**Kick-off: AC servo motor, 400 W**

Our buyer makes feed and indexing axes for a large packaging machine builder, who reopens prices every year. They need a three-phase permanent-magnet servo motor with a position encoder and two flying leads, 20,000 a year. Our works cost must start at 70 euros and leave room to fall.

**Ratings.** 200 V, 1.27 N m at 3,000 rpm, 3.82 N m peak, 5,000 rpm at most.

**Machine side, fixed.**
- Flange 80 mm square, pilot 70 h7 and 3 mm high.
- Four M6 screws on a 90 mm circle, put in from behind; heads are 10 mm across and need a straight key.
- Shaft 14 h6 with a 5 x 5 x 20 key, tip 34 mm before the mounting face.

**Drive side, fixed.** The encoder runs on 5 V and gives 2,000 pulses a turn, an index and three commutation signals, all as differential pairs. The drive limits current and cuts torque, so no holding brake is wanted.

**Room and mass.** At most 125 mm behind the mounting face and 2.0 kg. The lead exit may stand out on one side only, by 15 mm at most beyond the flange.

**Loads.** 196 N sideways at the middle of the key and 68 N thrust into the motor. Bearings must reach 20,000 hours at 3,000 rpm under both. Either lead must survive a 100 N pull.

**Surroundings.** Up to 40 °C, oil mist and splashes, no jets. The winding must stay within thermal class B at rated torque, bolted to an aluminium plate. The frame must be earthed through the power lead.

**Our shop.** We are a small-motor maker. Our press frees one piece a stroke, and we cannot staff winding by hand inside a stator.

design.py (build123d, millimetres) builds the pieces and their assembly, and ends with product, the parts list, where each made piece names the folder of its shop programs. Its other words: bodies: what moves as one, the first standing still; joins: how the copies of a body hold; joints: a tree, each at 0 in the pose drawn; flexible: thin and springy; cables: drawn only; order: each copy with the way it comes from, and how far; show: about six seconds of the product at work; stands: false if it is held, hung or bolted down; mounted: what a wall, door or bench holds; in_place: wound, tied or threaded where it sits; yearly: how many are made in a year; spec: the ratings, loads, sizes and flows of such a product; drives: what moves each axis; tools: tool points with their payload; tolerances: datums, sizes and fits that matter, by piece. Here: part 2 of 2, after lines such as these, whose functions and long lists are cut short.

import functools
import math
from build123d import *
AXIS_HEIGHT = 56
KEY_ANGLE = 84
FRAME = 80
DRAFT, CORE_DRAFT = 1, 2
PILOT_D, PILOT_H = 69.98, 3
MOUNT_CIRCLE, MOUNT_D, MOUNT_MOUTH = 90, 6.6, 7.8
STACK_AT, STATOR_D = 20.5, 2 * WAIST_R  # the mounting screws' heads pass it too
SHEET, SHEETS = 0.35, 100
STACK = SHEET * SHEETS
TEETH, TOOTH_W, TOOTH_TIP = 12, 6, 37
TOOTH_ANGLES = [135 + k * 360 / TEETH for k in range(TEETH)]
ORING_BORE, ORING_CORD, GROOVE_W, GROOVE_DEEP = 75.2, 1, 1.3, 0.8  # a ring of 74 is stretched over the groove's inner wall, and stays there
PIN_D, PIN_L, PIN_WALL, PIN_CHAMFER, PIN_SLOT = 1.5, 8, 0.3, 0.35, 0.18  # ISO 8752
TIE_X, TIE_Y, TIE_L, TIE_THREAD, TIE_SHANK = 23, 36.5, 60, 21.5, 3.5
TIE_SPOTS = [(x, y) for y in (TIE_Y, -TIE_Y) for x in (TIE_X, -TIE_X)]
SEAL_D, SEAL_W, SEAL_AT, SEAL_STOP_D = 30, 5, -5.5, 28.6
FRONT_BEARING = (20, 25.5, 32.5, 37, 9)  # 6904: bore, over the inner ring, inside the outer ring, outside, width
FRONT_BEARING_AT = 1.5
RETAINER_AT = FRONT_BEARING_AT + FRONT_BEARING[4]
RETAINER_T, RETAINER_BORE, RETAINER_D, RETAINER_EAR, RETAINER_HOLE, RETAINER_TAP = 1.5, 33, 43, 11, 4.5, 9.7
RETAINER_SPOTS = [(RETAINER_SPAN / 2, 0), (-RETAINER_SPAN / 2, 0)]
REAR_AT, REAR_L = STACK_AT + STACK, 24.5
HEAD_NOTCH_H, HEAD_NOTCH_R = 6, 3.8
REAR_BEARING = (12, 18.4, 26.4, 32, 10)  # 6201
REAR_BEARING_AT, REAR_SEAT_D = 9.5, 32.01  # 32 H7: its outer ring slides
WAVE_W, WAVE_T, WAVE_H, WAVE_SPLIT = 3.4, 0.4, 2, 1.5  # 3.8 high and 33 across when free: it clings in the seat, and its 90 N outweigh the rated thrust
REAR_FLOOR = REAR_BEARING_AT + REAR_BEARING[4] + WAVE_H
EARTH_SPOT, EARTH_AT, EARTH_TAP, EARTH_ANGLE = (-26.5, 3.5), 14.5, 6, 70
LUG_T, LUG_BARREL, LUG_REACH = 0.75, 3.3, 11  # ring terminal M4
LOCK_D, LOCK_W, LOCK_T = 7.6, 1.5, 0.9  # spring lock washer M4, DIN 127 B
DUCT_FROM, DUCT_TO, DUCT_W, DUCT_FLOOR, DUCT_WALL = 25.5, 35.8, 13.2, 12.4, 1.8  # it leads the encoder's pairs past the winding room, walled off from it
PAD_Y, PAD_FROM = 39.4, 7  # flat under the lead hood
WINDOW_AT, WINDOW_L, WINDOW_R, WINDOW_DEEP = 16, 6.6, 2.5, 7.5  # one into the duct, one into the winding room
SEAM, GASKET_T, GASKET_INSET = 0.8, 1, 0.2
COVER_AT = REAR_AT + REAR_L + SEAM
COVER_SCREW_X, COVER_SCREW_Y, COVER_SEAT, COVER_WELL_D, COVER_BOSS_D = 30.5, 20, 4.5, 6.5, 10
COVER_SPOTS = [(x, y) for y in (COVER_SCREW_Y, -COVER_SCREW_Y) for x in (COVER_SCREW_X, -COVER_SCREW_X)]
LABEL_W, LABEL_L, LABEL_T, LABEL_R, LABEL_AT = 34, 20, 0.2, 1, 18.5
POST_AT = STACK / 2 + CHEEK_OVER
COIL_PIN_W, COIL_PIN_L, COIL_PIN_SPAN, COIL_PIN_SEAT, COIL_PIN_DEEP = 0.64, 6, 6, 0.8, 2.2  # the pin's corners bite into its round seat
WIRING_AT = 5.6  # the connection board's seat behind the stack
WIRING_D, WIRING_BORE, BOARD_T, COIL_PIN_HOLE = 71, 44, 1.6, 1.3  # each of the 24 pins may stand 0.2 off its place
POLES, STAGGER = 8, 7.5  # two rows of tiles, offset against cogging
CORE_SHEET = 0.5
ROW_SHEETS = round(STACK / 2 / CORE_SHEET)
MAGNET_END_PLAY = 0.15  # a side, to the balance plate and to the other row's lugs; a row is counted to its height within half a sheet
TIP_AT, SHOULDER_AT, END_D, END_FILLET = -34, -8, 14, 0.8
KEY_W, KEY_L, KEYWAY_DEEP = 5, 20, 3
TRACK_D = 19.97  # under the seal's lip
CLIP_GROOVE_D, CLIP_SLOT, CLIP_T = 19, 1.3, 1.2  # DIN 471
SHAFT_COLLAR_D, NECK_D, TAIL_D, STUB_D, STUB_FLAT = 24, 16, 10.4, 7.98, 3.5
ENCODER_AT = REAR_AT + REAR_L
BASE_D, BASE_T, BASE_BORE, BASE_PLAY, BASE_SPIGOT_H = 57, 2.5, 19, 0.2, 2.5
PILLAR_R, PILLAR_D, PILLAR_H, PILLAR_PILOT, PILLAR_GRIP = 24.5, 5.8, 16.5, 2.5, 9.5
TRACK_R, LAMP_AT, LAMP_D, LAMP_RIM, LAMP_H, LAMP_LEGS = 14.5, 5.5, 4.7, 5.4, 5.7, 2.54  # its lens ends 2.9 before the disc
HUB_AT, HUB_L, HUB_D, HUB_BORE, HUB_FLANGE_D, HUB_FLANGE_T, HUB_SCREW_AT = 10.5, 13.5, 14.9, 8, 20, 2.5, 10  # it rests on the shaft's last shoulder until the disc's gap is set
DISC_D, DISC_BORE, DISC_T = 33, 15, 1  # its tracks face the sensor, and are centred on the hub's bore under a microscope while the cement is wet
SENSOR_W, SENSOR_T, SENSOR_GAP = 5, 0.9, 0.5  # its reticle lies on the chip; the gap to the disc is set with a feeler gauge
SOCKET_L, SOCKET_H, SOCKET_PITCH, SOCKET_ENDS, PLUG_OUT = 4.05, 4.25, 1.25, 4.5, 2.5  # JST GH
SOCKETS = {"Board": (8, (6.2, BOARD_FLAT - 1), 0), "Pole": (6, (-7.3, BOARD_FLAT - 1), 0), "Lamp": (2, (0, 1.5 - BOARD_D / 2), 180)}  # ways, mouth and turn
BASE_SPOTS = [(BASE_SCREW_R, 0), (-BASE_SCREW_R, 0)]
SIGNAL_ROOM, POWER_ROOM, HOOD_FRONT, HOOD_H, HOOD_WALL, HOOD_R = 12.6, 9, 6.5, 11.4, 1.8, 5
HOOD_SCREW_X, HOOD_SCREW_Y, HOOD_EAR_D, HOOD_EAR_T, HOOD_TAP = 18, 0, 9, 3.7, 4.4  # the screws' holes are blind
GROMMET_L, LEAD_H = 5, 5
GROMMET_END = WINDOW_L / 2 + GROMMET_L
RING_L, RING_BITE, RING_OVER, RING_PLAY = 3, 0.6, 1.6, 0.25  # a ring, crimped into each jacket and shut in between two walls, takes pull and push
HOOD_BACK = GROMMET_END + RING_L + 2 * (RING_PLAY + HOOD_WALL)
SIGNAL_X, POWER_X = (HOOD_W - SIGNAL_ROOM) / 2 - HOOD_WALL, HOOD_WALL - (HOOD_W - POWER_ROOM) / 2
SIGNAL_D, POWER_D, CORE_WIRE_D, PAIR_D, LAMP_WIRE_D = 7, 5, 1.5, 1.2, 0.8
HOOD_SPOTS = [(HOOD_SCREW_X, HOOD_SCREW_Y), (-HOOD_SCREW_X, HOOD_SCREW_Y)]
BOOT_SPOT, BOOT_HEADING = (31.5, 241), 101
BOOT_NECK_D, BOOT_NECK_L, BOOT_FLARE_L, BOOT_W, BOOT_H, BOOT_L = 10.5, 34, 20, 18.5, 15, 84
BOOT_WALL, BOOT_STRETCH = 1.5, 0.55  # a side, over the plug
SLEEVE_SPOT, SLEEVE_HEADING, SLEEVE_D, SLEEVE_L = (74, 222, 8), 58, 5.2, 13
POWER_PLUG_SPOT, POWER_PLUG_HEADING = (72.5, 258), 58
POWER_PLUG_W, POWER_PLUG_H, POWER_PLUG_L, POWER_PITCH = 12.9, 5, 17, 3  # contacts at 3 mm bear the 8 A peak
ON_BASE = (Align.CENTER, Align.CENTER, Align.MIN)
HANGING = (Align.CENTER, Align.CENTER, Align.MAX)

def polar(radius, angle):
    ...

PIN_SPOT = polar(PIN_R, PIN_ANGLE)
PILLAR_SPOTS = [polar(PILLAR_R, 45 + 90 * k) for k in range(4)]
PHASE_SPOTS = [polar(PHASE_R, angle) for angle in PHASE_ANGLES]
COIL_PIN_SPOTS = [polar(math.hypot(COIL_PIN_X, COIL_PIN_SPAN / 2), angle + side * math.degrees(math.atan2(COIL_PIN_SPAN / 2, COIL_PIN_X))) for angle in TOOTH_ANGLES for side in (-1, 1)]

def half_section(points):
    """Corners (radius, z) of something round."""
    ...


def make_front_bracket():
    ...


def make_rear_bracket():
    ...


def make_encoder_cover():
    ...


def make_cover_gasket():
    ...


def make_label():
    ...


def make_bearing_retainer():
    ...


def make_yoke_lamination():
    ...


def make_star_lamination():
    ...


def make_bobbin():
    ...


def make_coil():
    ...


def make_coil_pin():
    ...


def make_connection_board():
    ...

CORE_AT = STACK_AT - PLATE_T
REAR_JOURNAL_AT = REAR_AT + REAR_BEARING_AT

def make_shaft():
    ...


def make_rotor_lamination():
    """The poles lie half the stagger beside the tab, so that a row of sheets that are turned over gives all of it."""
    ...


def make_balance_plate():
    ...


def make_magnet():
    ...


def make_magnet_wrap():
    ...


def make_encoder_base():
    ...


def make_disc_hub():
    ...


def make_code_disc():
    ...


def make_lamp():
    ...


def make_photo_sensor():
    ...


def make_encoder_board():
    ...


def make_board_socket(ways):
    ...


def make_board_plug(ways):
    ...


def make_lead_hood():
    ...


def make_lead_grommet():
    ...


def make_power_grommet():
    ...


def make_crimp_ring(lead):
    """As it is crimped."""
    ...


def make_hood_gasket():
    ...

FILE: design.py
def make_plug_boot():
    """The lead enters at x = 0."""
    with BuildPart() as boot:
        for neck, wall, mode in ((BOOT_NECK_D, 0, Mode.ADD), (SIGNAL_D, BOOT_WALL, Mode.SUBTRACT)):
            with BuildSketch(Plane.YZ.offset(BOOT_NECK_L)) as throat:
                Circle(neck / 2)
            with BuildSketch(Plane.YZ.offset(BOOT_NECK_L + BOOT_FLARE_L)) as mouth:
                RectangleRounded(BOOT_W - 2 * wall, BOOT_H - 2 * wall, 3.5 - wall)
            loft(mode=mode)
            extrude(throat.sketch, amount=-BOOT_NECK_L, mode=mode)
            extrude(mouth.sketch, amount=BOOT_L - BOOT_NECK_L - BOOT_FLARE_L, mode=mode)
    return boot.part


def make_encoder_plug():
    """The cores enter at x = 0."""
    length, inset = BOOT_L - BOOT_NECK_L - BOOT_FLARE_L, BOOT_WALL - BOOT_STRETCH
    with BuildPart() as plug:
        with BuildSketch(Plane.YZ):
            RectangleRounded(BOOT_W - 2 * inset, BOOT_H - 2 * inset, 3.5 - BOOT_WALL)
        extrude(amount=length)
        with BuildSketch(Plane.YZ.offset(length)):
            with GridLocations(3, 3.6, 5, 3):
                Rectangle(2, 2)  # fifteen contacts
            with Locations((0, BOOT_H / 2 - inset)):
                Rectangle(3, 2)  # keyway
        extrude(amount=-8, mode=Mode.SUBTRACT)
    return plug.part


def make_marker_sleeve():
    with BuildPart() as sleeve:
        with BuildSketch(Plane.YZ):
            Circle(SLEEVE_D / 2)
            Circle(SLEEVE_D / 2 - 0.6, mode=Mode.SUBTRACT)
        extrude(amount=SLEEVE_L)
    return sleeve.part


def make_power_plug():
    """The cores enter at x = 0."""
    along = (Align.MIN, Align.CENTER, Align.CENTER)
    with BuildPart() as plug:
        Box(POWER_PLUG_L, POWER_PLUG_W, POWER_PLUG_H, align=along)
        fillet(plug.edges().filter_by(Axis.X), 0.8)
        with Locations((6, 0, POWER_PLUG_H / 2 + 0.6)):
            Box(POWER_PLUG_L - 6, 5, 1.6, align=along)  # latch
        with Locations((POWER_PLUG_L - 3, 0)), GridLocations(1, POWER_PLUG_W, 1, 2):
            Box(6, 1.4, POWER_PLUG_H - 2, align=along)  # panel wings
        with BuildSketch(Plane.YZ.offset(POWER_PLUG_L)):
            with GridLocations(POWER_PITCH, 1, 4, 1):
                Rectangle(1.8, 3)  # four contacts
        extrude(amount=-7, mode=Mode.SUBTRACT)
    return plug.part


# Standard parts


def ball_train(size):
    """The balls' pitch radius and their own."""
    bore, over, inside, outside, _ = size
    return (over + inside) / 4, 0.145 * (outside - bore)


def make_inner_ring(size):
    bore, over, _, _, width = size
    pitch, ball = ball_train(size)
    with BuildPart() as ring:
        revolve(half_section([(bore / 2, 0, 0.3), (over / 2, 0), (over / 2, width), (bore / 2, width, 0.3)]))
        with Locations((0, 0, width / 2)):
            Torus(pitch, ball + 0.03, mode=Mode.SUBTRACT)
    return ring.part


def make_outer_ring(size):
    _, over, inside, outside, width = size
    pitch, ball = ball_train(size)
    near = [(over / 2 + 0.3, 0.3), (inside / 2, 0.3), (inside / 2, 0), (outside / 2, 0, 0.3)]
    with BuildPart() as ring:
        revolve(half_section([*near, *[(r, width - z, *corner) for r, z, *corner in near[::-1]]]))
        with Locations((0, 0, width / 2)):
            Torus(pitch, ball)
    return ring.part


def make_shaft_seal():
    r, out, w = TRACK_D / 2, SEAL_D / 2, SEAL_W
    with BuildPart() as seal:
        revolve(half_section([(out - 0.3, 0), (out, 0.4), (out, w - 0.5), (out - 0.3, w), (out - 1.3, w), (out - 1.3, 1.4), (r + 1.6, 1.4), (r + 1.3, 2.1), (r + 2, 2.9), (r + 2, 4.2),
                              (r + 1.1, 4.7), (r, 3.7), (r, 3.4), (r + 0.8, 1.2), (r + 0.1, 0.2), (r + 0.4, 0), (r + 1.8, 0), (r + 2.2, 0.5), (r + 3.2, 0.5), (r + 3.6, 0)]))
    return seal.part


def make_o_ring():
    """As it is stretched in its groove."""
    with BuildPart() as ring:
        Torus((ORING_BORE + ORING_CORD) / 2, ORING_CORD / 2)
    return ring.part


def make_wave_washer():
    def wave(radius):
        rise = (WAVE_H - WAVE_T) / 2
        return Edge.make_spline([(*polar(radius, a), rise + rise * math.cos(math.radians(3 * a))) for a in range(0, 360, 10)], periodic=True)

    with BuildPart() as washer:
        extrude(Face.make_surface_from_curves(wave(REAR_SEAT_D / 2 - WAVE_W), wave(REAR_SEAT_D / 2)), amount=WAVE_T, dir=(0, 0, 1))
        Box(REAR_SEAT_D, WAVE_SPLIT, 4 * WAVE_H, align=(Align.MIN, Align.CENTER, Align.CENTER), mode=Mode.SUBTRACT)
    return washer.part


def make_circlip():
    inner, lug, back, gap = CLIP_GROOVE_D / 2, 4, 2.6, 3.6
    with BuildPart() as clip:
        with BuildSketch():
            with Locations((0, 0.2 * back)):
                Circle(inner + 0.8 * back)
            with Locations((0, -0.6 * inner)):
                Rectangle(gap + 2 * lug, inner + lug, align=(Align.CENTER, Align.MAX))
            Circle(inner + lug, mode=Mode.INTERSECT)
            Circle(inner, mode=Mode.SUBTRACT)
            Rectangle(gap, inner + 2 * lug, align=(Align.CENTER, Align.MAX), mode=Mode.SUBTRACT)
            with PolarLocations(inner + lug / 2, 2, 251, 76):
                Circle(1, mode=Mode.SUBTRACT)
        extrude(amount=CLIP_T)
    return clip.part


def make_key():
    with BuildPart() as key:
        Box(KEY_L, KEY_W, KEY_W, align=ON_BASE)
        chamfer(key.edges(), 0.3)
    return key.part


def make_spring_pin():
    with BuildPart() as pin:
        with Locations((0, 0, -PIN_L / 2)):
            Cylinder(PIN_D / 2, PIN_L)
            chamfer(pin.edges().filter_by(GeomType.CIRCLE), PIN_CHAMFER, PIN_WALL / 2)
            Cylinder(PIN_D / 2 - PIN_WALL, PIN_L, mode=Mode.SUBTRACT)
        with Locations((0, -PIN_D / 2, -PIN_L / 2)):
            Box(PIN_SLOT, PIN_D, PIN_L, mode=Mode.SUBTRACT)
    return pin.part


def cross_recess(d, top):
    with BuildPart() as recess:
        with BuildSketch(Plane.XY.offset(top)):
            Rectangle(d, d / 5)
            Rectangle(d / 5, d)
        extrude(amount=-d / 2)
        with Locations((0, 0, top)):
            Cone(d / 6, d / 2, d / 2, align=HANGING, mode=Mode.INTERSECT)
    return recess.part


def make_pan_screw(d, length, head_d, head_h, pointed=False):
    tip, lead = (0.1 * d, 0.9 * d) if pointed else (0.38 * d, 0.12 * d)
    with BuildPart() as screw:
        revolve(half_section([(0, -length), (tip, -length), (d / 2, lead - length), (d / 2, 0), (head_d / 2, 0), (head_d / 2, head_h, 0.55 * head_h), (0, head_h)]))
        add(cross_recess(d, head_h), mode=Mode.SUBTRACT)
    return screw.part


def make_tie_bolt():
    """Pan head with a captive spring washer; the rolled thread is thicker than the shank."""
    thread, washer, top = TIE_THREAD - TIE_L, 1, 3.6
    with BuildPart() as bolt:
        revolve(half_section([(0, -TIE_L), (1.55, -TIE_L), (2, 0.45 - TIE_L), (2, thread), (TIE_SHANK / 2, thread + 0.5), (TIE_SHANK / 2, 0), (3.4, 0), (3.4, washer - 0.2), (3, washer - 0.2),
                              (3, washer), (3.5, washer), (3.5, top, 1.6), (0, top)]))
        add(cross_recess(4, top), mode=Mode.SUBTRACT)
    return bolt.part


def make_cap_screw(d, length, head_d, key):
    with BuildPart() as screw:
        revolve(half_section([(0, -length), (0.38 * d, -length), (d / 2, 0.12 * d - length), (d / 2, 0), (head_d / 2, 0), (head_d / 2, d, 0.1 * d), (0, d)]))
        with BuildSketch(Plane.XY.offset(d)):
            RegularPolygon(key / 2, 6, major_radius=False)
        extrude(amount=-0.55 * d, mode=Mode.SUBTRACT)
    return screw.part


def make_set_screw(d, length, key):
    with BuildPart() as screw:
        revolve(half_section([(0, -length), (0.38 * d, -length), (d / 2, 0.12 * d - length), (d / 2, 0), (0, 0)]))
        with BuildSketch():
            RegularPolygon(key / 2, 6, major_radius=False)
        extrude(amount=-0.4 * d, mode=Mode.SUBTRACT)
    return screw.part


def make_washer(bore, d, thick):
    with BuildPart() as washer:
        Cylinder(d / 2, thick, align=ON_BASE)
        Hole(bore / 2)
    return washer.part


def make_lock_washer():
    with BuildPart() as washer:
        Cylinder(LOCK_D / 2, LOCK_T, align=ON_BASE)
        Hole(LOCK_D / 2 - LOCK_W)
        with Locations(Location((LOCK_D / 2, 0, LOCK_T / 2), (30, 0, 0))):
            Box(LOCK_D / 2, 0.28, 4 * LOCK_T, mode=Mode.SUBTRACT)  # the slanting split
    return washer.part


def make_earth_lug():
    with BuildPart() as lug:
        with BuildSketch():
            Circle(4)
            Rectangle(6.8, 2.8, align=(Align.MIN, Align.CENTER))
            Circle(4.3 / 2, mode=Mode.SUBTRACT)
        extrude(amount=LUG_T)
        with BuildSketch(Plane.YZ.offset(LUG_REACH)):
            with Locations((0, LUG_BARREL / 2)):
                Circle(LUG_BARREL / 2)
                Circle(LUG_BARREL / 2 - LUG_T, mode=Mode.SUBTRACT)
        extrude(amount=-4.8)
    return lug.part


# Places in the product: the shaft points to -y, and the mounting face lies at y = 0


def at(z, angle=0, spot=(0, 0)):
    """A place z behind the mounting face, at a spot of the cross-section, turned about the axis."""
    return Location((spot[0], z, AXIS_HEIGHT - spot[1]), (-90, 0, 0)) * Rot(0, 0, angle)


def on_floor(spot, heading, height):
    return Location((*spot, height / 2), (0, 0, heading))


def in_hood(x, behind, height=0):
    """A place in the hood, so far behind the windows' middle, with z along the leads."""
    return HOOD * Location((x, -behind, height), (90, 0, 0))


FLIP = Rot(180, 0, 0)
STACK_MIDDLE = STACK_AT + STACK / 2
BOARD_AT = ENCODER_AT + PILLAR_H
HUB_SET_AT = BOARD_AT - SENSOR_T - SENSOR_GAP - DISC_T - HUB_FLANGE_T
PAD = Location((0, REAR_AT + WINDOW_AT, AXIS_HEIGHT - PAD_Y), (180, 0, 0))
HOOD = PAD * Pos(0, 0, SEAM)
BOOT = on_floor(BOOT_SPOT, BOOT_HEADING, BOOT_H)
SLEEVE = Location(SLEEVE_SPOT, (0, 0, SLEEVE_HEADING))
POWER_PLUG = on_floor(POWER_PLUG_SPOT, POWER_PLUG_HEADING, POWER_PLUG_H)
EARTH_LUG = at(REAR_AT + EARTH_AT, EARTH_ANGLE, EARTH_SPOT) * FLIP
SOCKET = {name: at(BOARD_AT + BOARD_T, turn, mouth) for name, (_, mouth, turn) in SOCKETS.items()}
ROWS = [(STACK_AT, KEY_ANGLE - STAGGER / 2), (STACK_MIDDLE, KEY_ANGLE + STAGGER / 2)]
CORE_PLACES = [*(at(STACK_AT + (k + 1) * CORE_SHEET, KEY_ANGLE) * FLIP for k in range(ROW_SHEETS)), *(at(STACK_MIDDLE + k * CORE_SHEET, KEY_ANGLE) for k in range(ROW_SHEETS))]
RING_FROM = GROMMET_END + HOOD_WALL + RING_PLAY

if __name__ == "__main__":
    yoke, star, core = make_yoke_lamination(), make_star_lamination(), make_rotor_lamination()
    bobbin, coil, coil_pin = make_bobbin(), make_coil(), make_coil_pin()
    magnet, wrap, plate = make_magnet(), make_magnet_wrap(), make_balance_plate()
    o_ring, spring_pin, tie_bolt = make_o_ring(), make_spring_pin(), make_tie_bolt()
    retainer_screw, small_screw = make_pan_screw(4, 10, 8, 3.1), make_pan_screw(3, 8, 5.6, 2.4)
    board_screw, cover_screw, washer = make_pan_screw(2.9, 9.5, 5.5, 2.4, pointed=True), make_cap_screw(3, 12, 5.5, 2.5), make_washer(3.2, 7, 0.5)
    assembly = Compound(children=[
        at(0) * make_front_bracket(),  # Front bracket-1
        at(REAR_AT) * make_rear_bracket(),  # Rear bracket-1
        at(COVER_AT) * make_encoder_cover(),  # Encoder cover-1
        at(ENCODER_AT + (SEAM - GASKET_T) / 2) * make_cover_gasket(),  # Cover gasket-1
        Location((0, COVER_AT, AXIS_HEIGHT + FRAME / 2), (-DRAFT, 0, 0)) * Pos(0, LABEL_AT) * make_label(),  # Label-1
        *[at(ENCODER_AT - HEAD_NOTCH_H, 0, spot) * tie_bolt for spot in TIE_SPOTS],  # Tie bolt
        *[at(COVER_AT + COVER_SEAT, 0, spot) * cover_screw for spot in COVER_SPOTS],  # Cover screw
        *[at(z) * o_ring for z in (STACK_AT - GROOVE_DEEP / 2, REAR_AT + GROOVE_DEEP / 2)],  # O-ring
        *[at(z + PIN_L / 2, 0, PIN_SPOT) * spring_pin for z in (STACK_AT, REAR_AT)],  # Spring pin
        *[at(STACK_AT + k * SHEET) * yoke for k in range(SHEETS)],  # Yoke lamination
        *[at(STACK_AT + k * SHEET) * star for k in range(SHEETS)],  # Star lamination
        *[at(STACK_MIDDLE, angle) * bobbin for angle in TOOTH_ANGLES],  # Bobbin
        *[at(STACK_MIDDLE, angle) * coil for angle in TOOTH_ANGLES],  # Coil
        *[at(STACK_MIDDLE + POST_AT - COIL_PIN_DEEP, 0, spot) * coil_pin for spot in COIL_PIN_SPOTS],  # Coil pin
        at(REAR_AT + WIRING_AT) * make_connection_board(),  # Connection board-1
        at(0, KEY_ANGLE) * make_shaft(),  # Shaft-1
        at(TIP_AT + KEY_L / 2, KEY_ANGLE) * Location((END_D / 2 - KEYWAY_DEEP, 0, 0), (0, 90, 0)) * make_key(),  # Key-1
        *[place * core for place in CORE_PLACES],  # Rotor lamination
        *[at(z + MAGNET_END_PLAY, angle + k * 360 / POLES) * magnet for z, angle in ROWS for k in range(POLES)],  # Magnet
        *[at(z, angle) * wrap for z, angle in ROWS],  # Magnet wrap
        *[at(z) * plate for z in (CORE_AT, REAR_AT)],  # Balance plate
        at(SEAL_AT) * make_shaft_seal(),  # Shaft seal-1
        at(FRONT_BEARING_AT - CLIP_T) * make_circlip(),  # Circlip-1
        at(FRONT_BEARING_AT) * make_inner_ring(FRONT_BEARING),  # Front bearing inner ring-1
        at(FRONT_BEARING_AT) * make_outer_ring(FRONT_BEARING),  # Front bearing outer ring-1
        at(RETAINER_AT) * make_bearing_retainer(),  # Bearing retainer-1
        *[at(RETAINER_AT + RETAINER_T, 0, spot) * retainer_screw for spot in RETAINER_SPOTS],  # Retainer screw
        at(REAR_JOURNAL_AT) * make_inner_ring(REAR_BEARING),  # Rear bearing inner ring-1
        at(REAR_JOURNAL_AT) * make_outer_ring(REAR_BEARING),  # Rear bearing outer ring-1
        at(REAR_AT + REAR_FLOOR - WAVE_H) * make_wave_washer(),  # Wave washer-1
        EARTH_LUG * make_earth_lug(),  # Earth lug-1
        EARTH_LUG * Pos(0, 0, LUG_T) * make_lock_washer(),  # Earth washer-1
        EARTH_LUG * Pos(0, 0, LUG_T + LOCK_T) * make_pan_screw(4, 6, 8, 3.1),  # Earth screw-1
        at(ENCODER_AT) * make_encoder_base(),  # Encoder base-1
        *[at(ENCODER_AT + BASE_T, 0, spot) * washer for spot in BASE_SPOTS],  # Base washer
        *[at(ENCODER_AT + BASE_T + 0.5, 0, spot) * small_screw for spot in BASE_SPOTS],  # Base screw
        at(ENCODER_AT + LAMP_AT, 0, (0, -TRACK_R)) * make_lamp(),  # Encoder LED-1
        at(HUB_SET_AT, KEY_ANGLE) * make_disc_hub(),  # Disc hub-1
        at(HUB_SET_AT + HUB_SCREW_AT, KEY_ANGLE) * Location((STUB_FLAT + 4, 0, 0), (0, 90, 0)) * make_set_screw(3, 4, 1.5),  # Hub set screw-1
        at(HUB_SET_AT + HUB_FLANGE_T, KEY_ANGLE) * make_code_disc(),  # Code disc-1
        at(BOARD_AT) * make_encoder_board(),  # Encoder board-1
        at(BOARD_AT, 0, (0, -TRACK_R)) * make_photo_sensor(),  # Photo sensor-1
        *[at(BOARD_AT + BOARD_T, 0, spot) * board_screw for spot in PILLAR_SPOTS],  # Board screw
        SOCKET["Board"] * make_board_socket(SOCKETS["Board"][0]),  # Board socket-1
        SOCKET["Board"] * make_board_plug(SOCKETS["Board"][0]),  # Board plug-1
        SOCKET["Pole"] * make_board_socket(SOCKETS["Pole"][0]),  # Pole socket-1
        SOCKET["Pole"] * make_board_plug(SOCKETS["Pole"][0]),  # Pole plug-1
        SOCKET["Lamp"] * make_board_socket(SOCKETS["Lamp"][0]),  # Lamp socket-1
        SOCKET["Lamp"] * make_board_plug(SOCKETS["Lamp"][0]),  # Lamp plug-1
        PAD * Pos(0, 0, (SEAM - GASKET_T) / 2) * make_hood_gasket(),  # Hood gasket-1
        HOOD * make_lead_hood(),  # Lead hood-1
        in_hood(SIGNAL_X, WINDOW_L / 2) * make_lead_grommet(),  # Lead grommet-1
        in_hood(POWER_X, WINDOW_L / 2) * make_power_grommet(),  # Power grommet-1
        in_hood(SIGNAL_X, RING_FROM, LEAD_H) * make_crimp_ring(SIGNAL_D),  # Signal crimp ring-1
        in_hood(POWER_X, RING_FROM, LEAD_H) * make_crimp_ring(POWER_D),  # Power crimp ring-1
        *[HOOD * Pos(*spot, HOOD_EAR_T) * small_screw for spot in HOOD_SPOTS],  # Hood screw
        BOOT * make_plug_boot(),  # Plug boot-1
        BOOT * Pos(BOOT_NECK_L + BOOT_FLARE_L, 0) * make_encoder_plug(),  # Encoder plug-1
        SLEEVE * make_marker_sleeve(),  # Marker sleeve-1
        POWER_PLUG * make_power_plug(),  # Power plug-1
    ])


def point(x, y, z):
    """The product's point at a spot of the cross-section, z behind the mounting face."""
    return [x, z, AXIS_HEIGHT - y]


def along(place, x, y=0, z=0):
    """A station of a cable that runs along a piece's x."""
    return ["stator", list((place * Pos(x, y, z)).position), list(place.x_axis.direction)]


def station(x, y, z, way):
    return ["stator", point(x, y, z), [way[0], way[2], -way[1]]]


def copies(name, count):
    return [f"{name}-{k + 1}" for k in range(count)]


def one_by_one(names, way, travel):
    return [{"put": [name], "from": way, "travel": travel} for name in names]


def outward(angle):
    x, y = polar(1, angle)
    return [x, 0, -y]


REARWARD, FORWARD, INWARD, OUTWARD = (0, 0, 1), (0, 0, -1), (0, -1, 0), (0, 1, 0)  # in the cross-section at the leads
BEHIND, BEFORE, BELOW, ABOVE = [0, 1, 0], [0, -1, 0], [0, 0, -1], [0, 0, 1]
LEAD_Y = PAD_Y + SEAM + LEAD_H
WINDOW_Z = REAR_AT + WINDOW_AT
JACKET_Z = WINDOW_Z + WINDOW_L / 2 - 0.5  # the jackets run through wall, ring, wall and grommet
EXIT_Z = WINDOW_Z + HOOD_BACK
BEND_Z = WINDOW_Z - 1.5  # where cores and pairs pass the windows, side by side
BEND_R = JACKET_Z + 1 - BEND_Z
DUCT_Y = (DUCT_FROM + DUCT_TO) / 2 - 1
CORE_SPOTS = [(0.8, -0.8), (0.8, 0.8), (-0.8, 0.8), (-0.8, -0.8)]  # U, V, W and earth in their jacket
CORE_FINISHES = ["red plastic", "white plastic", "black plastic", "green plastic"]
PAIR_SPOTS = [(-1.3, 0), (-0.65, 1.1), (-0.65, -1.1), (0, 0), (0.65, -1.1), (0.65, 1.1), (1.3, 0)]
PAIR_FINISHES = ["brown plastic", "grey plastic", "white plastic", "red plastic", "yellow plastic", "green plastic", "blue plastic"]
PAIR_ENDS = [x + (2 * k + 1 - ways / 2) * SOCKET_PITCH for ways, (x, _), _ in (SOCKETS["Pole"], SOCKETS["Board"]) for k in range(ways // 2)]
PLUG_Y, LAMP_PLUG_Y, PLUG_Z = SOCKETS["Board"][1][1] + PLUG_OUT, SOCKETS["Lamp"][1][1] - PLUG_OUT, BOARD_AT + BOARD_T + 2
FAN_OUT = Location((52, 220, 9), (0, 0, 35))  # where the power lead's jacket ends

signal_lead = [station(SIGNAL_X, LEAD_Y, JACKET_Z, REARWARD), station(SIGNAL_X, LEAD_Y, EXIT_Z, REARWARD), ["stator", [19, 109, 6], [0.86, 0.41, -0.3]],
               ["stator", [30.5, 117.5, SIGNAL_D / 2], [0.68, 0.73, 0]], ["stator", [40.5, 145, 4], [0.1, 1, 0.05]], ["stator", [41.5, 195, 11], [-0.17, 0.98, 0]],
               along(BOOT, 0), along(BOOT, BOOT_NECK_L + BOOT_FLARE_L)]
power_lead = [station(POWER_X, LEAD_Y, JACKET_Z, REARWARD), station(POWER_X, LEAD_Y, EXIT_Z, REARWARD), ["stator", [2.5, 103.5, 5.7], [0.8, 0.44, -0.41]],
              ["stator", [21.8, 119, POWER_D / 2], [0.68, 0.73, 0]], ["stator", [33.5, 150, POWER_D / 2], [0.08, 1, 0]], ["stator", [37, 199, POWER_D / 2], [0.3, 1, 0]], along(FAN_OUT, 0)]
free_cores = [[along(FAN_OUT, 0, u, v), along(SLEEVE, 0, u, v), along(SLEEVE, SLEEVE_L, u, v), along(POWER_PLUG, 0, way * POWER_PITCH)] for (u, v), way in zip(CORE_SPOTS, (0.5, 1.5, -0.5, -1.5))]
core_x = [POWER_X + (1.5 - k) * (CORE_WIRE_D + 0.05) for k in range(4)]
phase_cores = [[station(POWER_X + u, LEAD_Y + v, JACKET_Z + 1, FORWARD), station(row, LEAD_Y + v - BEND_R, BEND_Z, INWARD), station(row - 0.3, PAD_Y - WINDOW_DEEP + 2, BEND_Z, (-0.15, -1, 0)),
                station(x, y, REAR_AT + WIRING_AT + BOARD_T, FORWARD)] for (u, v), row, (x, y) in zip(CORE_SPOTS, core_x, PHASE_SPOTS)]
lug_end = along(EARTH_LUG, LUG_REACH, 0, LUG_BARREL / 2)
earth_core = [lug_end, station(core_x[3] - 0.8, PAD_Y - WINDOW_DEEP + 1, BEND_Z + 0.8, (0.4, 1, 0)), station(core_x[3], PAD_Y - 0.5, BEND_Z, OUTWARD),
              station(POWER_X + CORE_SPOTS[3][0], LEAD_Y + CORE_SPOTS[3][1], JACKET_Z + 1, REARWARD)]
pair_x = [SIGNAL_X + (k - 3) * (PAIR_D + 0.1) for k in range(len(PAIR_SPOTS))]
pairs = [[station(SIGNAL_X + u, LEAD_Y + v, JACKET_Z + 1, FORWARD), station(row, PAD_Y, BEND_Z, INWARD), station(row, DUCT_Y + 5, BEND_Z, INWARD), station(row, DUCT_Y, BEND_Z + 5, REARWARD),
          station(row, DUCT_Y, ENCODER_AT, REARWARD), station(end, DUCT_Y, PLUG_Z - DUCT_Y + PLUG_Y, REARWARD), station(end, PLUG_Y, PLUG_Z, INWARD)] for (u, v), row, end in zip(PAIR_SPOTS, pair_x, PAIR_ENDS)]
lamp_wires = [[station(side * LAMP_LEGS / 2, -TRACK_R - 4.5, ENCODER_AT + LAMP_AT - 2, INWARD), station(side, LAMP_PLUG_Y + 1, ENCODER_AT + LAMP_AT - 1.5, INWARD),
               station(side, LAMP_PLUG_Y - 3.5, ENCODER_AT + LAMP_AT + 3, REARWARD), station(side * SOCKET_PITCH / 2, LAMP_PLUG_Y - 3.5, PLUG_Z - 3.5, REARWARD),
               station(side * SOCKET_PITCH / 2, LAMP_PLUG_Y, PLUG_Z, OUTWARD)] for side in (-1, 1)]

YOKES, STARS, CORES = copies("Yoke lamination", SHEETS), copies("Star lamination", SHEETS), copies("Rotor lamination", 2 * ROW_SHEETS)
BOBBINS, COILS, COIL_PINS, MAGNETS = copies("Bobbin", TEETH), copies("Coil", TEETH), copies("Coil pin", 2 * TEETH), copies("Magnet", 2 * POLES)
FRONT_RINGS, REAR_RINGS = ([f"{end} bearing {ring} ring-1" for ring in ("inner", "outer")] for end in ("Front", "Rear"))
LAMINATION = "electrical steel M270-35A"
BEARING_6904 = {"bought": "deep groove ball bearing 6904 ZZ, 20 x 37 x 9, 6.4 kN", "material": "bearing steel 100Cr6", "finish": "bright steel"}

product = {
    "name": "AC servo motor 400 W, 200 V, 80 mm flange",
    "yearly": 20000,
    "pieces": {
        "Front bracket": {"folder": "front_bracket", "material": "aluminium A380", "finish": "aluminium"},  # bright on its turned faces; its sides are painted black
        "Rear bracket": {"folder": "rear_bracket", "material": "aluminium A380", "finish": "black paint"},
        "Encoder cover": {"folder": "encoder_cover", "material": "aluminium A380", "finish": "black paint"},
        "Cover gasket": {"folder": "cover_gasket", "material": "rubber NBR", "finish": "black rubber"},
        "Label": {"folder": "label", "material": "PET", "finish": "#b4cdee plastic"},

        "Yoke lamination": {"folder": "yoke_lamination", "material": LAMINATION, "finish": "black paint"},  # only the rim, painted once the motor is bolted together
        "Star lamination": {"folder": "star_lamination", "material": LAMINATION, "finish": "steel"},
        "Rotor lamination": {"folder": "rotor_lamination", "material": "electrical steel M400-50A", "finish": "steel"},
        "Bobbin": {"folder": "bobbin", "material": "PBT-GF30 V0", "finish": "#e8e2d0 plastic"},
        "Connection board": {"folder": "connection_board", "material": "FR4", "finish": "green plastic"},
        "Shaft": {"folder": "shaft", "material": "steel C45", "finish": "bright steel"},
        "Balance plate": {"folder": "balance_plate", "material": "aluminium 5052-H32", "finish": "aluminium"},
        "Bearing retainer": {"folder": "bearing_retainer", "material": "steel DC01", "finish": "zinc steel"},
        "Encoder base": {"folder": "encoder_base", "material": "PPS-GF40", "finish": "dark grey plastic"},
        "Disc hub": {"folder": "disc_hub", "material": "aluminium 6061-T6", "finish": "aluminium"},
        "Encoder board": {"folder": "encoder_board", "material": "FR4", "finish": "green plastic"},
        "Lead hood": {"folder": "lead_hood", "material": "PBT-GF30 V0", "finish": "black plastic"},
        "Lead grommet": {"folder": "lead_grommet", "material": "rubber NBR", "finish": "black rubber"},
        "Power grommet": {"folder": "power_grommet", "material": "rubber NBR", "finish": "black rubber"},
        "Hood gasket": {"folder": "hood_gasket", "material": "rubber NBR", "finish": "black rubber"},
        "Coil": {"bought": "enamelled copper wire 0.6 mm, class F, 56 turns", "material": "copper", "finish": "copper", "grams": 13.9},  # the wire is bought, and the maker winds it on the bobbin
        "Coil pin": {"bought": "tinned square terminal pin 0.64 x 0.64 x 6", "material": "phosphor bronze", "finish": "tin"},
        "Magnet": {"bought": "crowned NdFeB magnet tile N42SH, 17.2 x 13.3 x 3.4, 150 C", "material": "neodymium", "finish": "nickel", "grams": 5.18},
        "Magnet wrap": {"bought": "glass banding tape 17.5 x 0.15, epoxy bonded", "material": "glass fibre", "finish": "#d8c890 plastic", "grams": 0.62},
        "Key": {"bought": "square-ended parallel key DIN6885 B 5 x 5 x 20, steel C45", "material": "steel C45", "finish": "steel", "grams": 3.92},
        "Front bearing inner ring": {**BEARING_6904, "grams": 12},
        "Front bearing outer ring": {**BEARING_6904, "grams": 24},
        "Rear bearing inner ring": {"bought": "BEARING 6201", "grams": 10},
        "Rear bearing outer ring": {"bought": "BEARING 6201", "grams": 27},
        "Circlip": {"bought": "shaft circlip DIN 471 20 x 1.2, groove 19 x 1.3", "material": "spring steel", "finish": "blackened spring steel", "grams": 1.3, "flexible": True},
        "Wave washer": {"bought": "split wave spring washer for bearing 6201, 32 x 25.2 x 0.4, 90 N", "material": "spring steel", "finish": "bright steel", "grams": 0.95, "flexible": True},
        "Shaft seal": {"bought": "rotary shaft seal 20 x 30 x 5, type AS with dust lip, fkm", "material": "rubber FKM", "finish": "black rubber", "grams": 4},
        "O-ring": {"bought": "ORING 74x1", "material": "rubber NBR", "finish": "black rubber"},
        "Spring pin": {"bought": "slotted spring pin ISO 8752 1.5 x 8, heavy duty, 1.58 kN", "material": "spring steel", "finish": "blackened spring steel", "grams": 0.066, "flexible": True},
        "Tie bolt": {"bought": "pan head screw with captive spring washer M4 x 60, JIS B 1188, class 4.8", "material": "steel", "finish": "blackened steel",
                     "threads": [{"male": True, "d": 4, "pitch": 0.7, "from": [0, 0, TIE_THREAD - TIE_L], "to": [0, 0, -TIE_L]}]},
        "Retainer screw": {"bought": "ISO7045 M4x10"},
        "Earth screw": {"bought": "ISO7045 M4x6"},
        "Earth washer": {"bought": "spring lock washer M4, DIN 127 B, 4.1 x 7.6 x 0.9", "material": "zinc steel", "finish": "zinc steel", "grams": 0.186},
        "Base screw": {"bought": "ISO7045 M3x8"},
        "Base washer": {"bought": "ISO7089 M3"},
        "Hood screw": {"bought": "ISO7045 M3x8", "finish": "blackened steel"},
        "Cover screw": {"bought": "ISO4762 M3x12", "finish": "blackened steel"},
        "Board screw": {"bought": "TAPPING 2.9x9.5"},
        "Hub set screw": {"bought": "ISO4026 M3x4"},
        "Earth lug": {"bought": "bare crimp ring terminal M4, 0.5-1.5 mm2", "material": "copper, tinned", "finish": "tin", "grams": 0.56},
        "Signal crimp ring": {"bought": "crimp ring for a 7 mm cable, 3 wide", "material": "stainless steel 304", "finish": "bright steel"},
        "Power crimp ring": {"bought": "crimp ring for a 5 mm cable, 3 wide", "material": "stainless steel 304", "finish": "bright steel"},
        "Code disc": {"bought": "glass code disc 33 x 15 x 1 with a flat, 2000 lines, index and 8-pole commutation tracks", "material": "glass", "finish": "clear", "grams": 1.7},
        "Encoder LED": {"bought": "collimated infrared LED TO-46, 850 nm, 1.5 V 20 mA, 125 C", "material": "steel", "finish": "brass", "grams": 0.4},
        "Photo sensor": {"bought": "phased-array photo sensor iC-PT3320, A B Z U V W with hysteresis and LED control, optoQFN32, 5 V, 110 C", "material": "epoxy", "finish": "clear", "grams": 0.07},
        **{f"{name} socket": {"bought": f"JST GH socket SM{ways:02d}B-GHS-TB, {ways} ways, 50 V 1 A, 105 C", "material": "PA6", "finish": "#e8e2d0 plastic"} for name, (ways, *_) in SOCKETS.items()},
        **{f"{name} plug": {"bought": f"JST GH plug GHR-{ways:02d}V-S, {ways} ways, keyed and latched, 50 V 1 A, 105 C", "material": "PA6", "finish": "white plastic"} for name, (ways, *_) in SOCKETS.items()},
        "Encoder plug": {"bought": "keyed cable plug, 15 ways, 50 V 1 A", "material": "PA6", "finish": "black plastic", "grams": 6},
        "Plug boot": {"bought": "soft boot for a 15-way cable plug", "material": "TPE", "finish": "black rubber", "grams": 5},
        "Power plug": {"bought": "keyed and latched cable plug, 4 ways in a row at 3 mm, 250 V 8.5 A", "material": "PA6", "finish": "black plastic", "grams": 2.5},
        "Marker sleeve": {"bought": "cable marker sleeve 4 x 13", "material": "PVC", "finish": "white plastic", "grams": 0.15},
    },
    "bodies": {
        "stator": ["Front bracket-1"],
        "rotor": ["Shaft-1", "Key-1", *CORES, *MAGNETS, *copies("Magnet wrap", 2), *copies("Balance plate", 2), "Circlip-1", FRONT_RINGS[0], REAR_RINGS[0], "Disc hub-1", "Hub set screw-1", "Code disc-1"],
    },
    "joins": [
        # The laminations carry a bonding varnish, and the wound stator is impregnated as a whole
        *[[a, b, "weld"] for a, b in zip(YOKES, YOKES[1:])],  # by laser, without filler, once the varnish is baked
        *[[a, b, "glue"] for a, b in zip(STARS, STARS[1:])],
        *[[a, b, "press"] for a, b in zip(STARS, YOKES)],  # shrunk on, bare edge to bare edge
        *[[bobbin, STARS[SHEETS // 2], "glue"] for bobbin in BOBBINS],
        *[[coil, bobbin, "glue"] for coil, bobbin in zip(COILS, BOBBINS)],
        *[[pin, BOBBINS[k // 2], "press"] for k, pin in enumerate(COIL_PINS)],
        *[[pin, piece, "solder"] for k, pin in enumerate(COIL_PINS) for piece in (COILS[k // 2], "Connection board-1")],
        *[[piece, "Shaft-1", "press"] for piece in (*CORES, *copies("Balance plate", 2), FRONT_RINGS[0], REAR_RINGS[0], "Key-1")],
        *[[magnet, CORES[k // POLES * ROW_SHEETS + ROW_SHEETS // 3], "glue"] for k, magnet in enumerate(MAGNETS)],
        *[[f"Magnet wrap-{k // POLES + 1}", magnet, "glue"] for k, magnet in enumerate(MAGNETS)],
        ["Balance plate-1", CORES[0], "glue"],
        ["Balance plate-2", CORES[-1], "glue"],
        ["Circlip-1", "Shaft-1", "snap"],
        ["Shaft seal-1", "Front bracket-1", "press"],
        ["Spring pin-1", "Front bracket-1", "press"],
        ["Spring pin-2", "Rear bracket-1", "press"],
        ["Wave washer-1", "Rear bracket-1", "press"],  # it springs out against the seat
        ["Code disc-1", "Disc hub-1", "glue"],
        ["Encoder LED-1", "Encoder base-1", "glue"],
        ["Photo sensor-1", "Encoder board-1", "solder"],
        *[[f"{name} socket-1", "Encoder board-1", "solder"] for name in SOCKETS],
        *[[f"{name} plug-1", f"{name} socket-1", "snap"] for name in SOCKETS],
        ["Plug boot-1", "Encoder plug-1", "press"],  # stretched over it
        ["Label-1", "Encoder cover-1", "glue"],
        # Screws in metal that have no spring washer are set with thread locker, which also seals the two holes in the pilot's face; it isn't listed as a join
    ],
    "joints": [{"name": "shaft", "type": "hinge", "on": "stator", "moves": "rotor", "at": [0, 0, AXIS_HEIGHT], "axis": [0, -1, 0]}],
    # 224 turns a phase on 12 teeth and 8 poles give, with the magnets at 105 C, 1.5 N m at 2.8 A and, as the iron saturates, 3.95 N m at 8 A.
    "drives": [{"joint": "shaft", "by": ["Star lamination-25", "Magnet-1"], "rated": 1.27, "peak": 3.82, "speed": 18000, "brake": False}],
    "tools": [{"on": "Shaft-1", "at": [0, TIP_AT, AXIS_HEIGHT], "payload_kg": 20}],
    # Motor: three phases, 200 V, 2.8 A and 8 A peak, from the outside drive through the power plug and cores of 0.5 mm2 to the connection board,
    #   which joins four coils a phase in a star. The fourth core earths the rear bracket at its own lug; a spring pin and the two seams carry that on
    #   to every sheet of the stack, and the second pin and the tie bolts to the front bracket.
    # Encoder: 5 V, 0.25 A with all six lines terminated, from the drive through the encoder plug and the red pair to the encoder board; six more pairs
    #   take A, B, Z (board plug) and U, V, W (pole plug) back. They run through their own room of the hood and the duct, and never meet the winding.
    #   Two wires from the lamp plug feed the LED with 19 mA at most: red from pin 1 to its anode, black from its cathode to pin 2.
    # There is no brake, fan, fuse or stop button: the drive is fused, limits the current and its heat, and cuts the torque.
    "cables": [
        {"d": SIGNAL_D, "finish": "black rubber", "through": signal_lead},
        {"d": POWER_D, "finish": "black rubber", "through": power_lead},
        *[{"d": CORE_WIRE_D, "finish": finish, "through": way} for cores in (free_cores, [*phase_cores, earth_core]) for finish, way in zip(CORE_FINISHES, cores)],
        *[{"d": PAIR_D, "finish": finish, "through": way} for finish, way in zip(PAIR_FINISHES, pairs)],
        *[{"d": LAMP_WIRE_D, "finish": finish, "through": way} for finish, way in zip(("red plastic", "black plastic"), lamp_wires)],
    ],
    # The power cores and the lug pass their window, before its liner is pushed in, and are soldered and screwed on while the rear bracket lies tipped open against the stack.
    #   The encoder's two small plugs pass the other window and the duct, and are clicked in on the board.
    # The hub's set screw is only started at its step. Once the board is on, the hub is drawn back until the disc meets a plastic feeler gauge on the sensor,
    #   and the screw, turned to a free side of the board, is tightened.
    # Before the cover goes on, direct current from U to V and W holds the rotor, the base is turned to the edge of the U signal, and its screws are tightened.
    "order": [
        {"group": "star", "steps": [
            *one_by_one(STARS, BEHIND, 5),
            *[step for k, angle in enumerate(TOOTH_ANGLES) for step in (
                {"group": f"pole {k + 1}", "steps": [{"put": [BOBBINS[k]]}, {"put": COIL_PINS[2 * k:2 * k + 2], "from": BEHIND, "travel": 8}, {"put": [COILS[k]], "in_place": "wound"}]},
                {"put": [f"@pole {k + 1}"], "from": outward(angle), "travel": 20})]]},
        {"group": "rear", "steps": [
            {"put": ["Rear bracket-1"]},
            *one_by_one(["Spring pin-2", "O-ring-2", "Wave washer-1", "Earth lug-1", "Earth washer-1", "Earth screw-1"], BEFORE, 30)]},
        {"group": "stator", "steps": [
            *one_by_one(YOKES, BEHIND, 5),
            {"put": ["@star"], "from": BEHIND, "travel": 50},
            {"put": ["Connection board-1"], "from": BEHIND, "travel": 10},
            {"put": ["@rear"], "from": BEHIND, "travel": 15}]},
        {"group": "rotor", "steps": [
            {"put": ["Shaft-1"]},
            *one_by_one(["Balance plate-1", *CORES, "Balance plate-2"], BEHIND, 90),
            *[{"put": [magnet], "from": outward(ROWS[k // POLES][1] + k * 360 / POLES), "travel": 10} for k, magnet in enumerate(MAGNETS)],
            *[{"put": [wrap], "in_place": "wound"} for wrap in copies("Magnet wrap", 2)],
            {"put": REAR_RINGS, "from": BEHIND, "travel": 45}]},
        {"group": "base", "steps": [{"put": ["Encoder base-1"]}, {"put": ["Encoder LED-1"], "from": BEHIND, "travel": 15}]},
        {"group": "disc", "steps": [{"put": ["Disc hub-1"]}, {"put": ["Code disc-1"], "from": BEHIND, "travel": 15}]},
        {"group": "board", "steps": [
            {"put": ["Encoder board-1"]},
            {"put": [f"{name} socket-1" for name in SOCKETS], "from": BEHIND, "travel": 10},
            {"put": ["Photo sensor-1"], "from": BEFORE, "travel": 10}]},
        {"group": "encoder plug", "steps": [{"put": ["Encoder plug-1"]}, {"put": ["Plug boot-1"], "from": list(-BOOT.x_axis.direction), "travel": 35}]},
        {"put": ["Front bracket-1"]},
        {"put": FRONT_RINGS, "from": BEHIND, "travel": 30},
        {"put": ["Bearing retainer-1"], "from": BEHIND, "travel": 20},
        {"put": copies("Retainer screw", 2), "from": BEHIND, "travel": 25},
        *one_by_one(["Spring pin-1", "O-ring-1"], BEHIND, 15),
        {"put": ["@rotor"], "from": BEHIND, "travel": 60},
        {"put": ["Circlip-1"], "from": BEFORE, "travel": 40},
        {"put": ["@stator"], "from": BEHIND, "travel": 90},
        {"put": copies("Tie bolt", 4), "from": BEHIND, "travel": 70},
        {"put": ["Shaft seal-1"], "from": BEFORE, "travel": 40},
        {"put": ["Key-1"], "from": outward(KEY_ANGLE), "travel": 10},
        {"put": ["@base"], "from": BEHIND, "travel": 30},
        {"put": copies("Base washer", 2), "from": BEHIND, "travel": 25},
        {"put": copies("Base screw", 2), "from": BEHIND, "travel": 30},
        {"put": ["@disc"], "from": BEHIND, "travel": 20},
        {"put": ["Hub set screw-1"], "from": outward(KEY_ANGLE), "travel": 10},
        {"put": ["@board"], "from": BEHIND, "travel": 15},
        {"put": copies("Board screw", 4), "from": BEHIND, "travel": 20},
        {"put": ["Hood gasket-1"], "from": BELOW, "travel": 15},
        {"put": ["Board plug-1", "Pole plug-1"], "from": BELOW, "travel": 8},
        {"put": ["Lamp plug-1"], "from": ABOVE, "travel": 8},
        *one_by_one(["Cover gasket-1", "Encoder cover-1"], BEHIND, 35),
        {"put": copies("Cover screw", 4), "from": BEHIND, "travel": 45},
        *one_by_one(["Lead grommet-1", "Power grommet-1", "Signal crimp ring-1", "Power crimp ring-1", "Lead hood-1"], BELOW, 15),
        {"put": copies("Hood screw", 2), "from": BELOW, "travel": 20},
        *one_by_one(["Label-1", "Marker sleeve-1", "Power plug-1", "@encoder plug"], ABOVE, 20),
    ],
    "show": [{"move": {"shaft": 90}, "seconds": 0.7}, {"move": {"shaft": 180}, "seconds": 0.7}, {"move": {"shaft": 1260}, "seconds": 2.4}, {"move": {"shaft": 0}, "seconds": 2.4}],
    "stands": False,
    "mounted": ["Front bracket-1"],
    "tolerances": {
        "Shaft": {"features": [{"at": [-END_D / 2, 0, TIP_AT + KEY_L / 2], "size": "h6"}]},
        "Front bracket": {"features": [{"at": [0, PILOT_D / 2, -PILOT_H / 2], "size": [-0.01, 0.02]}]},  # 70 h7
        "Rear bracket": {"features": [{"at": [0, REAR_SEAT_D / 2, REAR_BEARING_AT + REAR_BEARING[4] / 2], "size": [-0.01, 0.015]}]},  # 32 H7
    },
    "spec": {
        "grams": 1590,
        "volts": 200,
        "watts": 400,
        "mates": [["Front bracket-1", f"PCD {MOUNT_CIRCLE}"]],
        "loads": [{"on": "Shaft-1", "newtons": 196, "way": BELOW, "at": [0, TIP_AT + KEY_L / 2, AXIS_HEIGHT]},
                  {"on": "Shaft-1", "newtons": 68, "way": BEHIND, "at": [0, TIP_AT, AXIS_HEIGHT]},
                  {"on": "Lead hood-1", "newtons": 100, "way": BEHIND, "at": point(SIGNAL_X, LEAD_Y, EXIT_Z)},  # a pull on a lead
                  {"joint": "shaft", "newton_metres": 3.82}],
    },
}
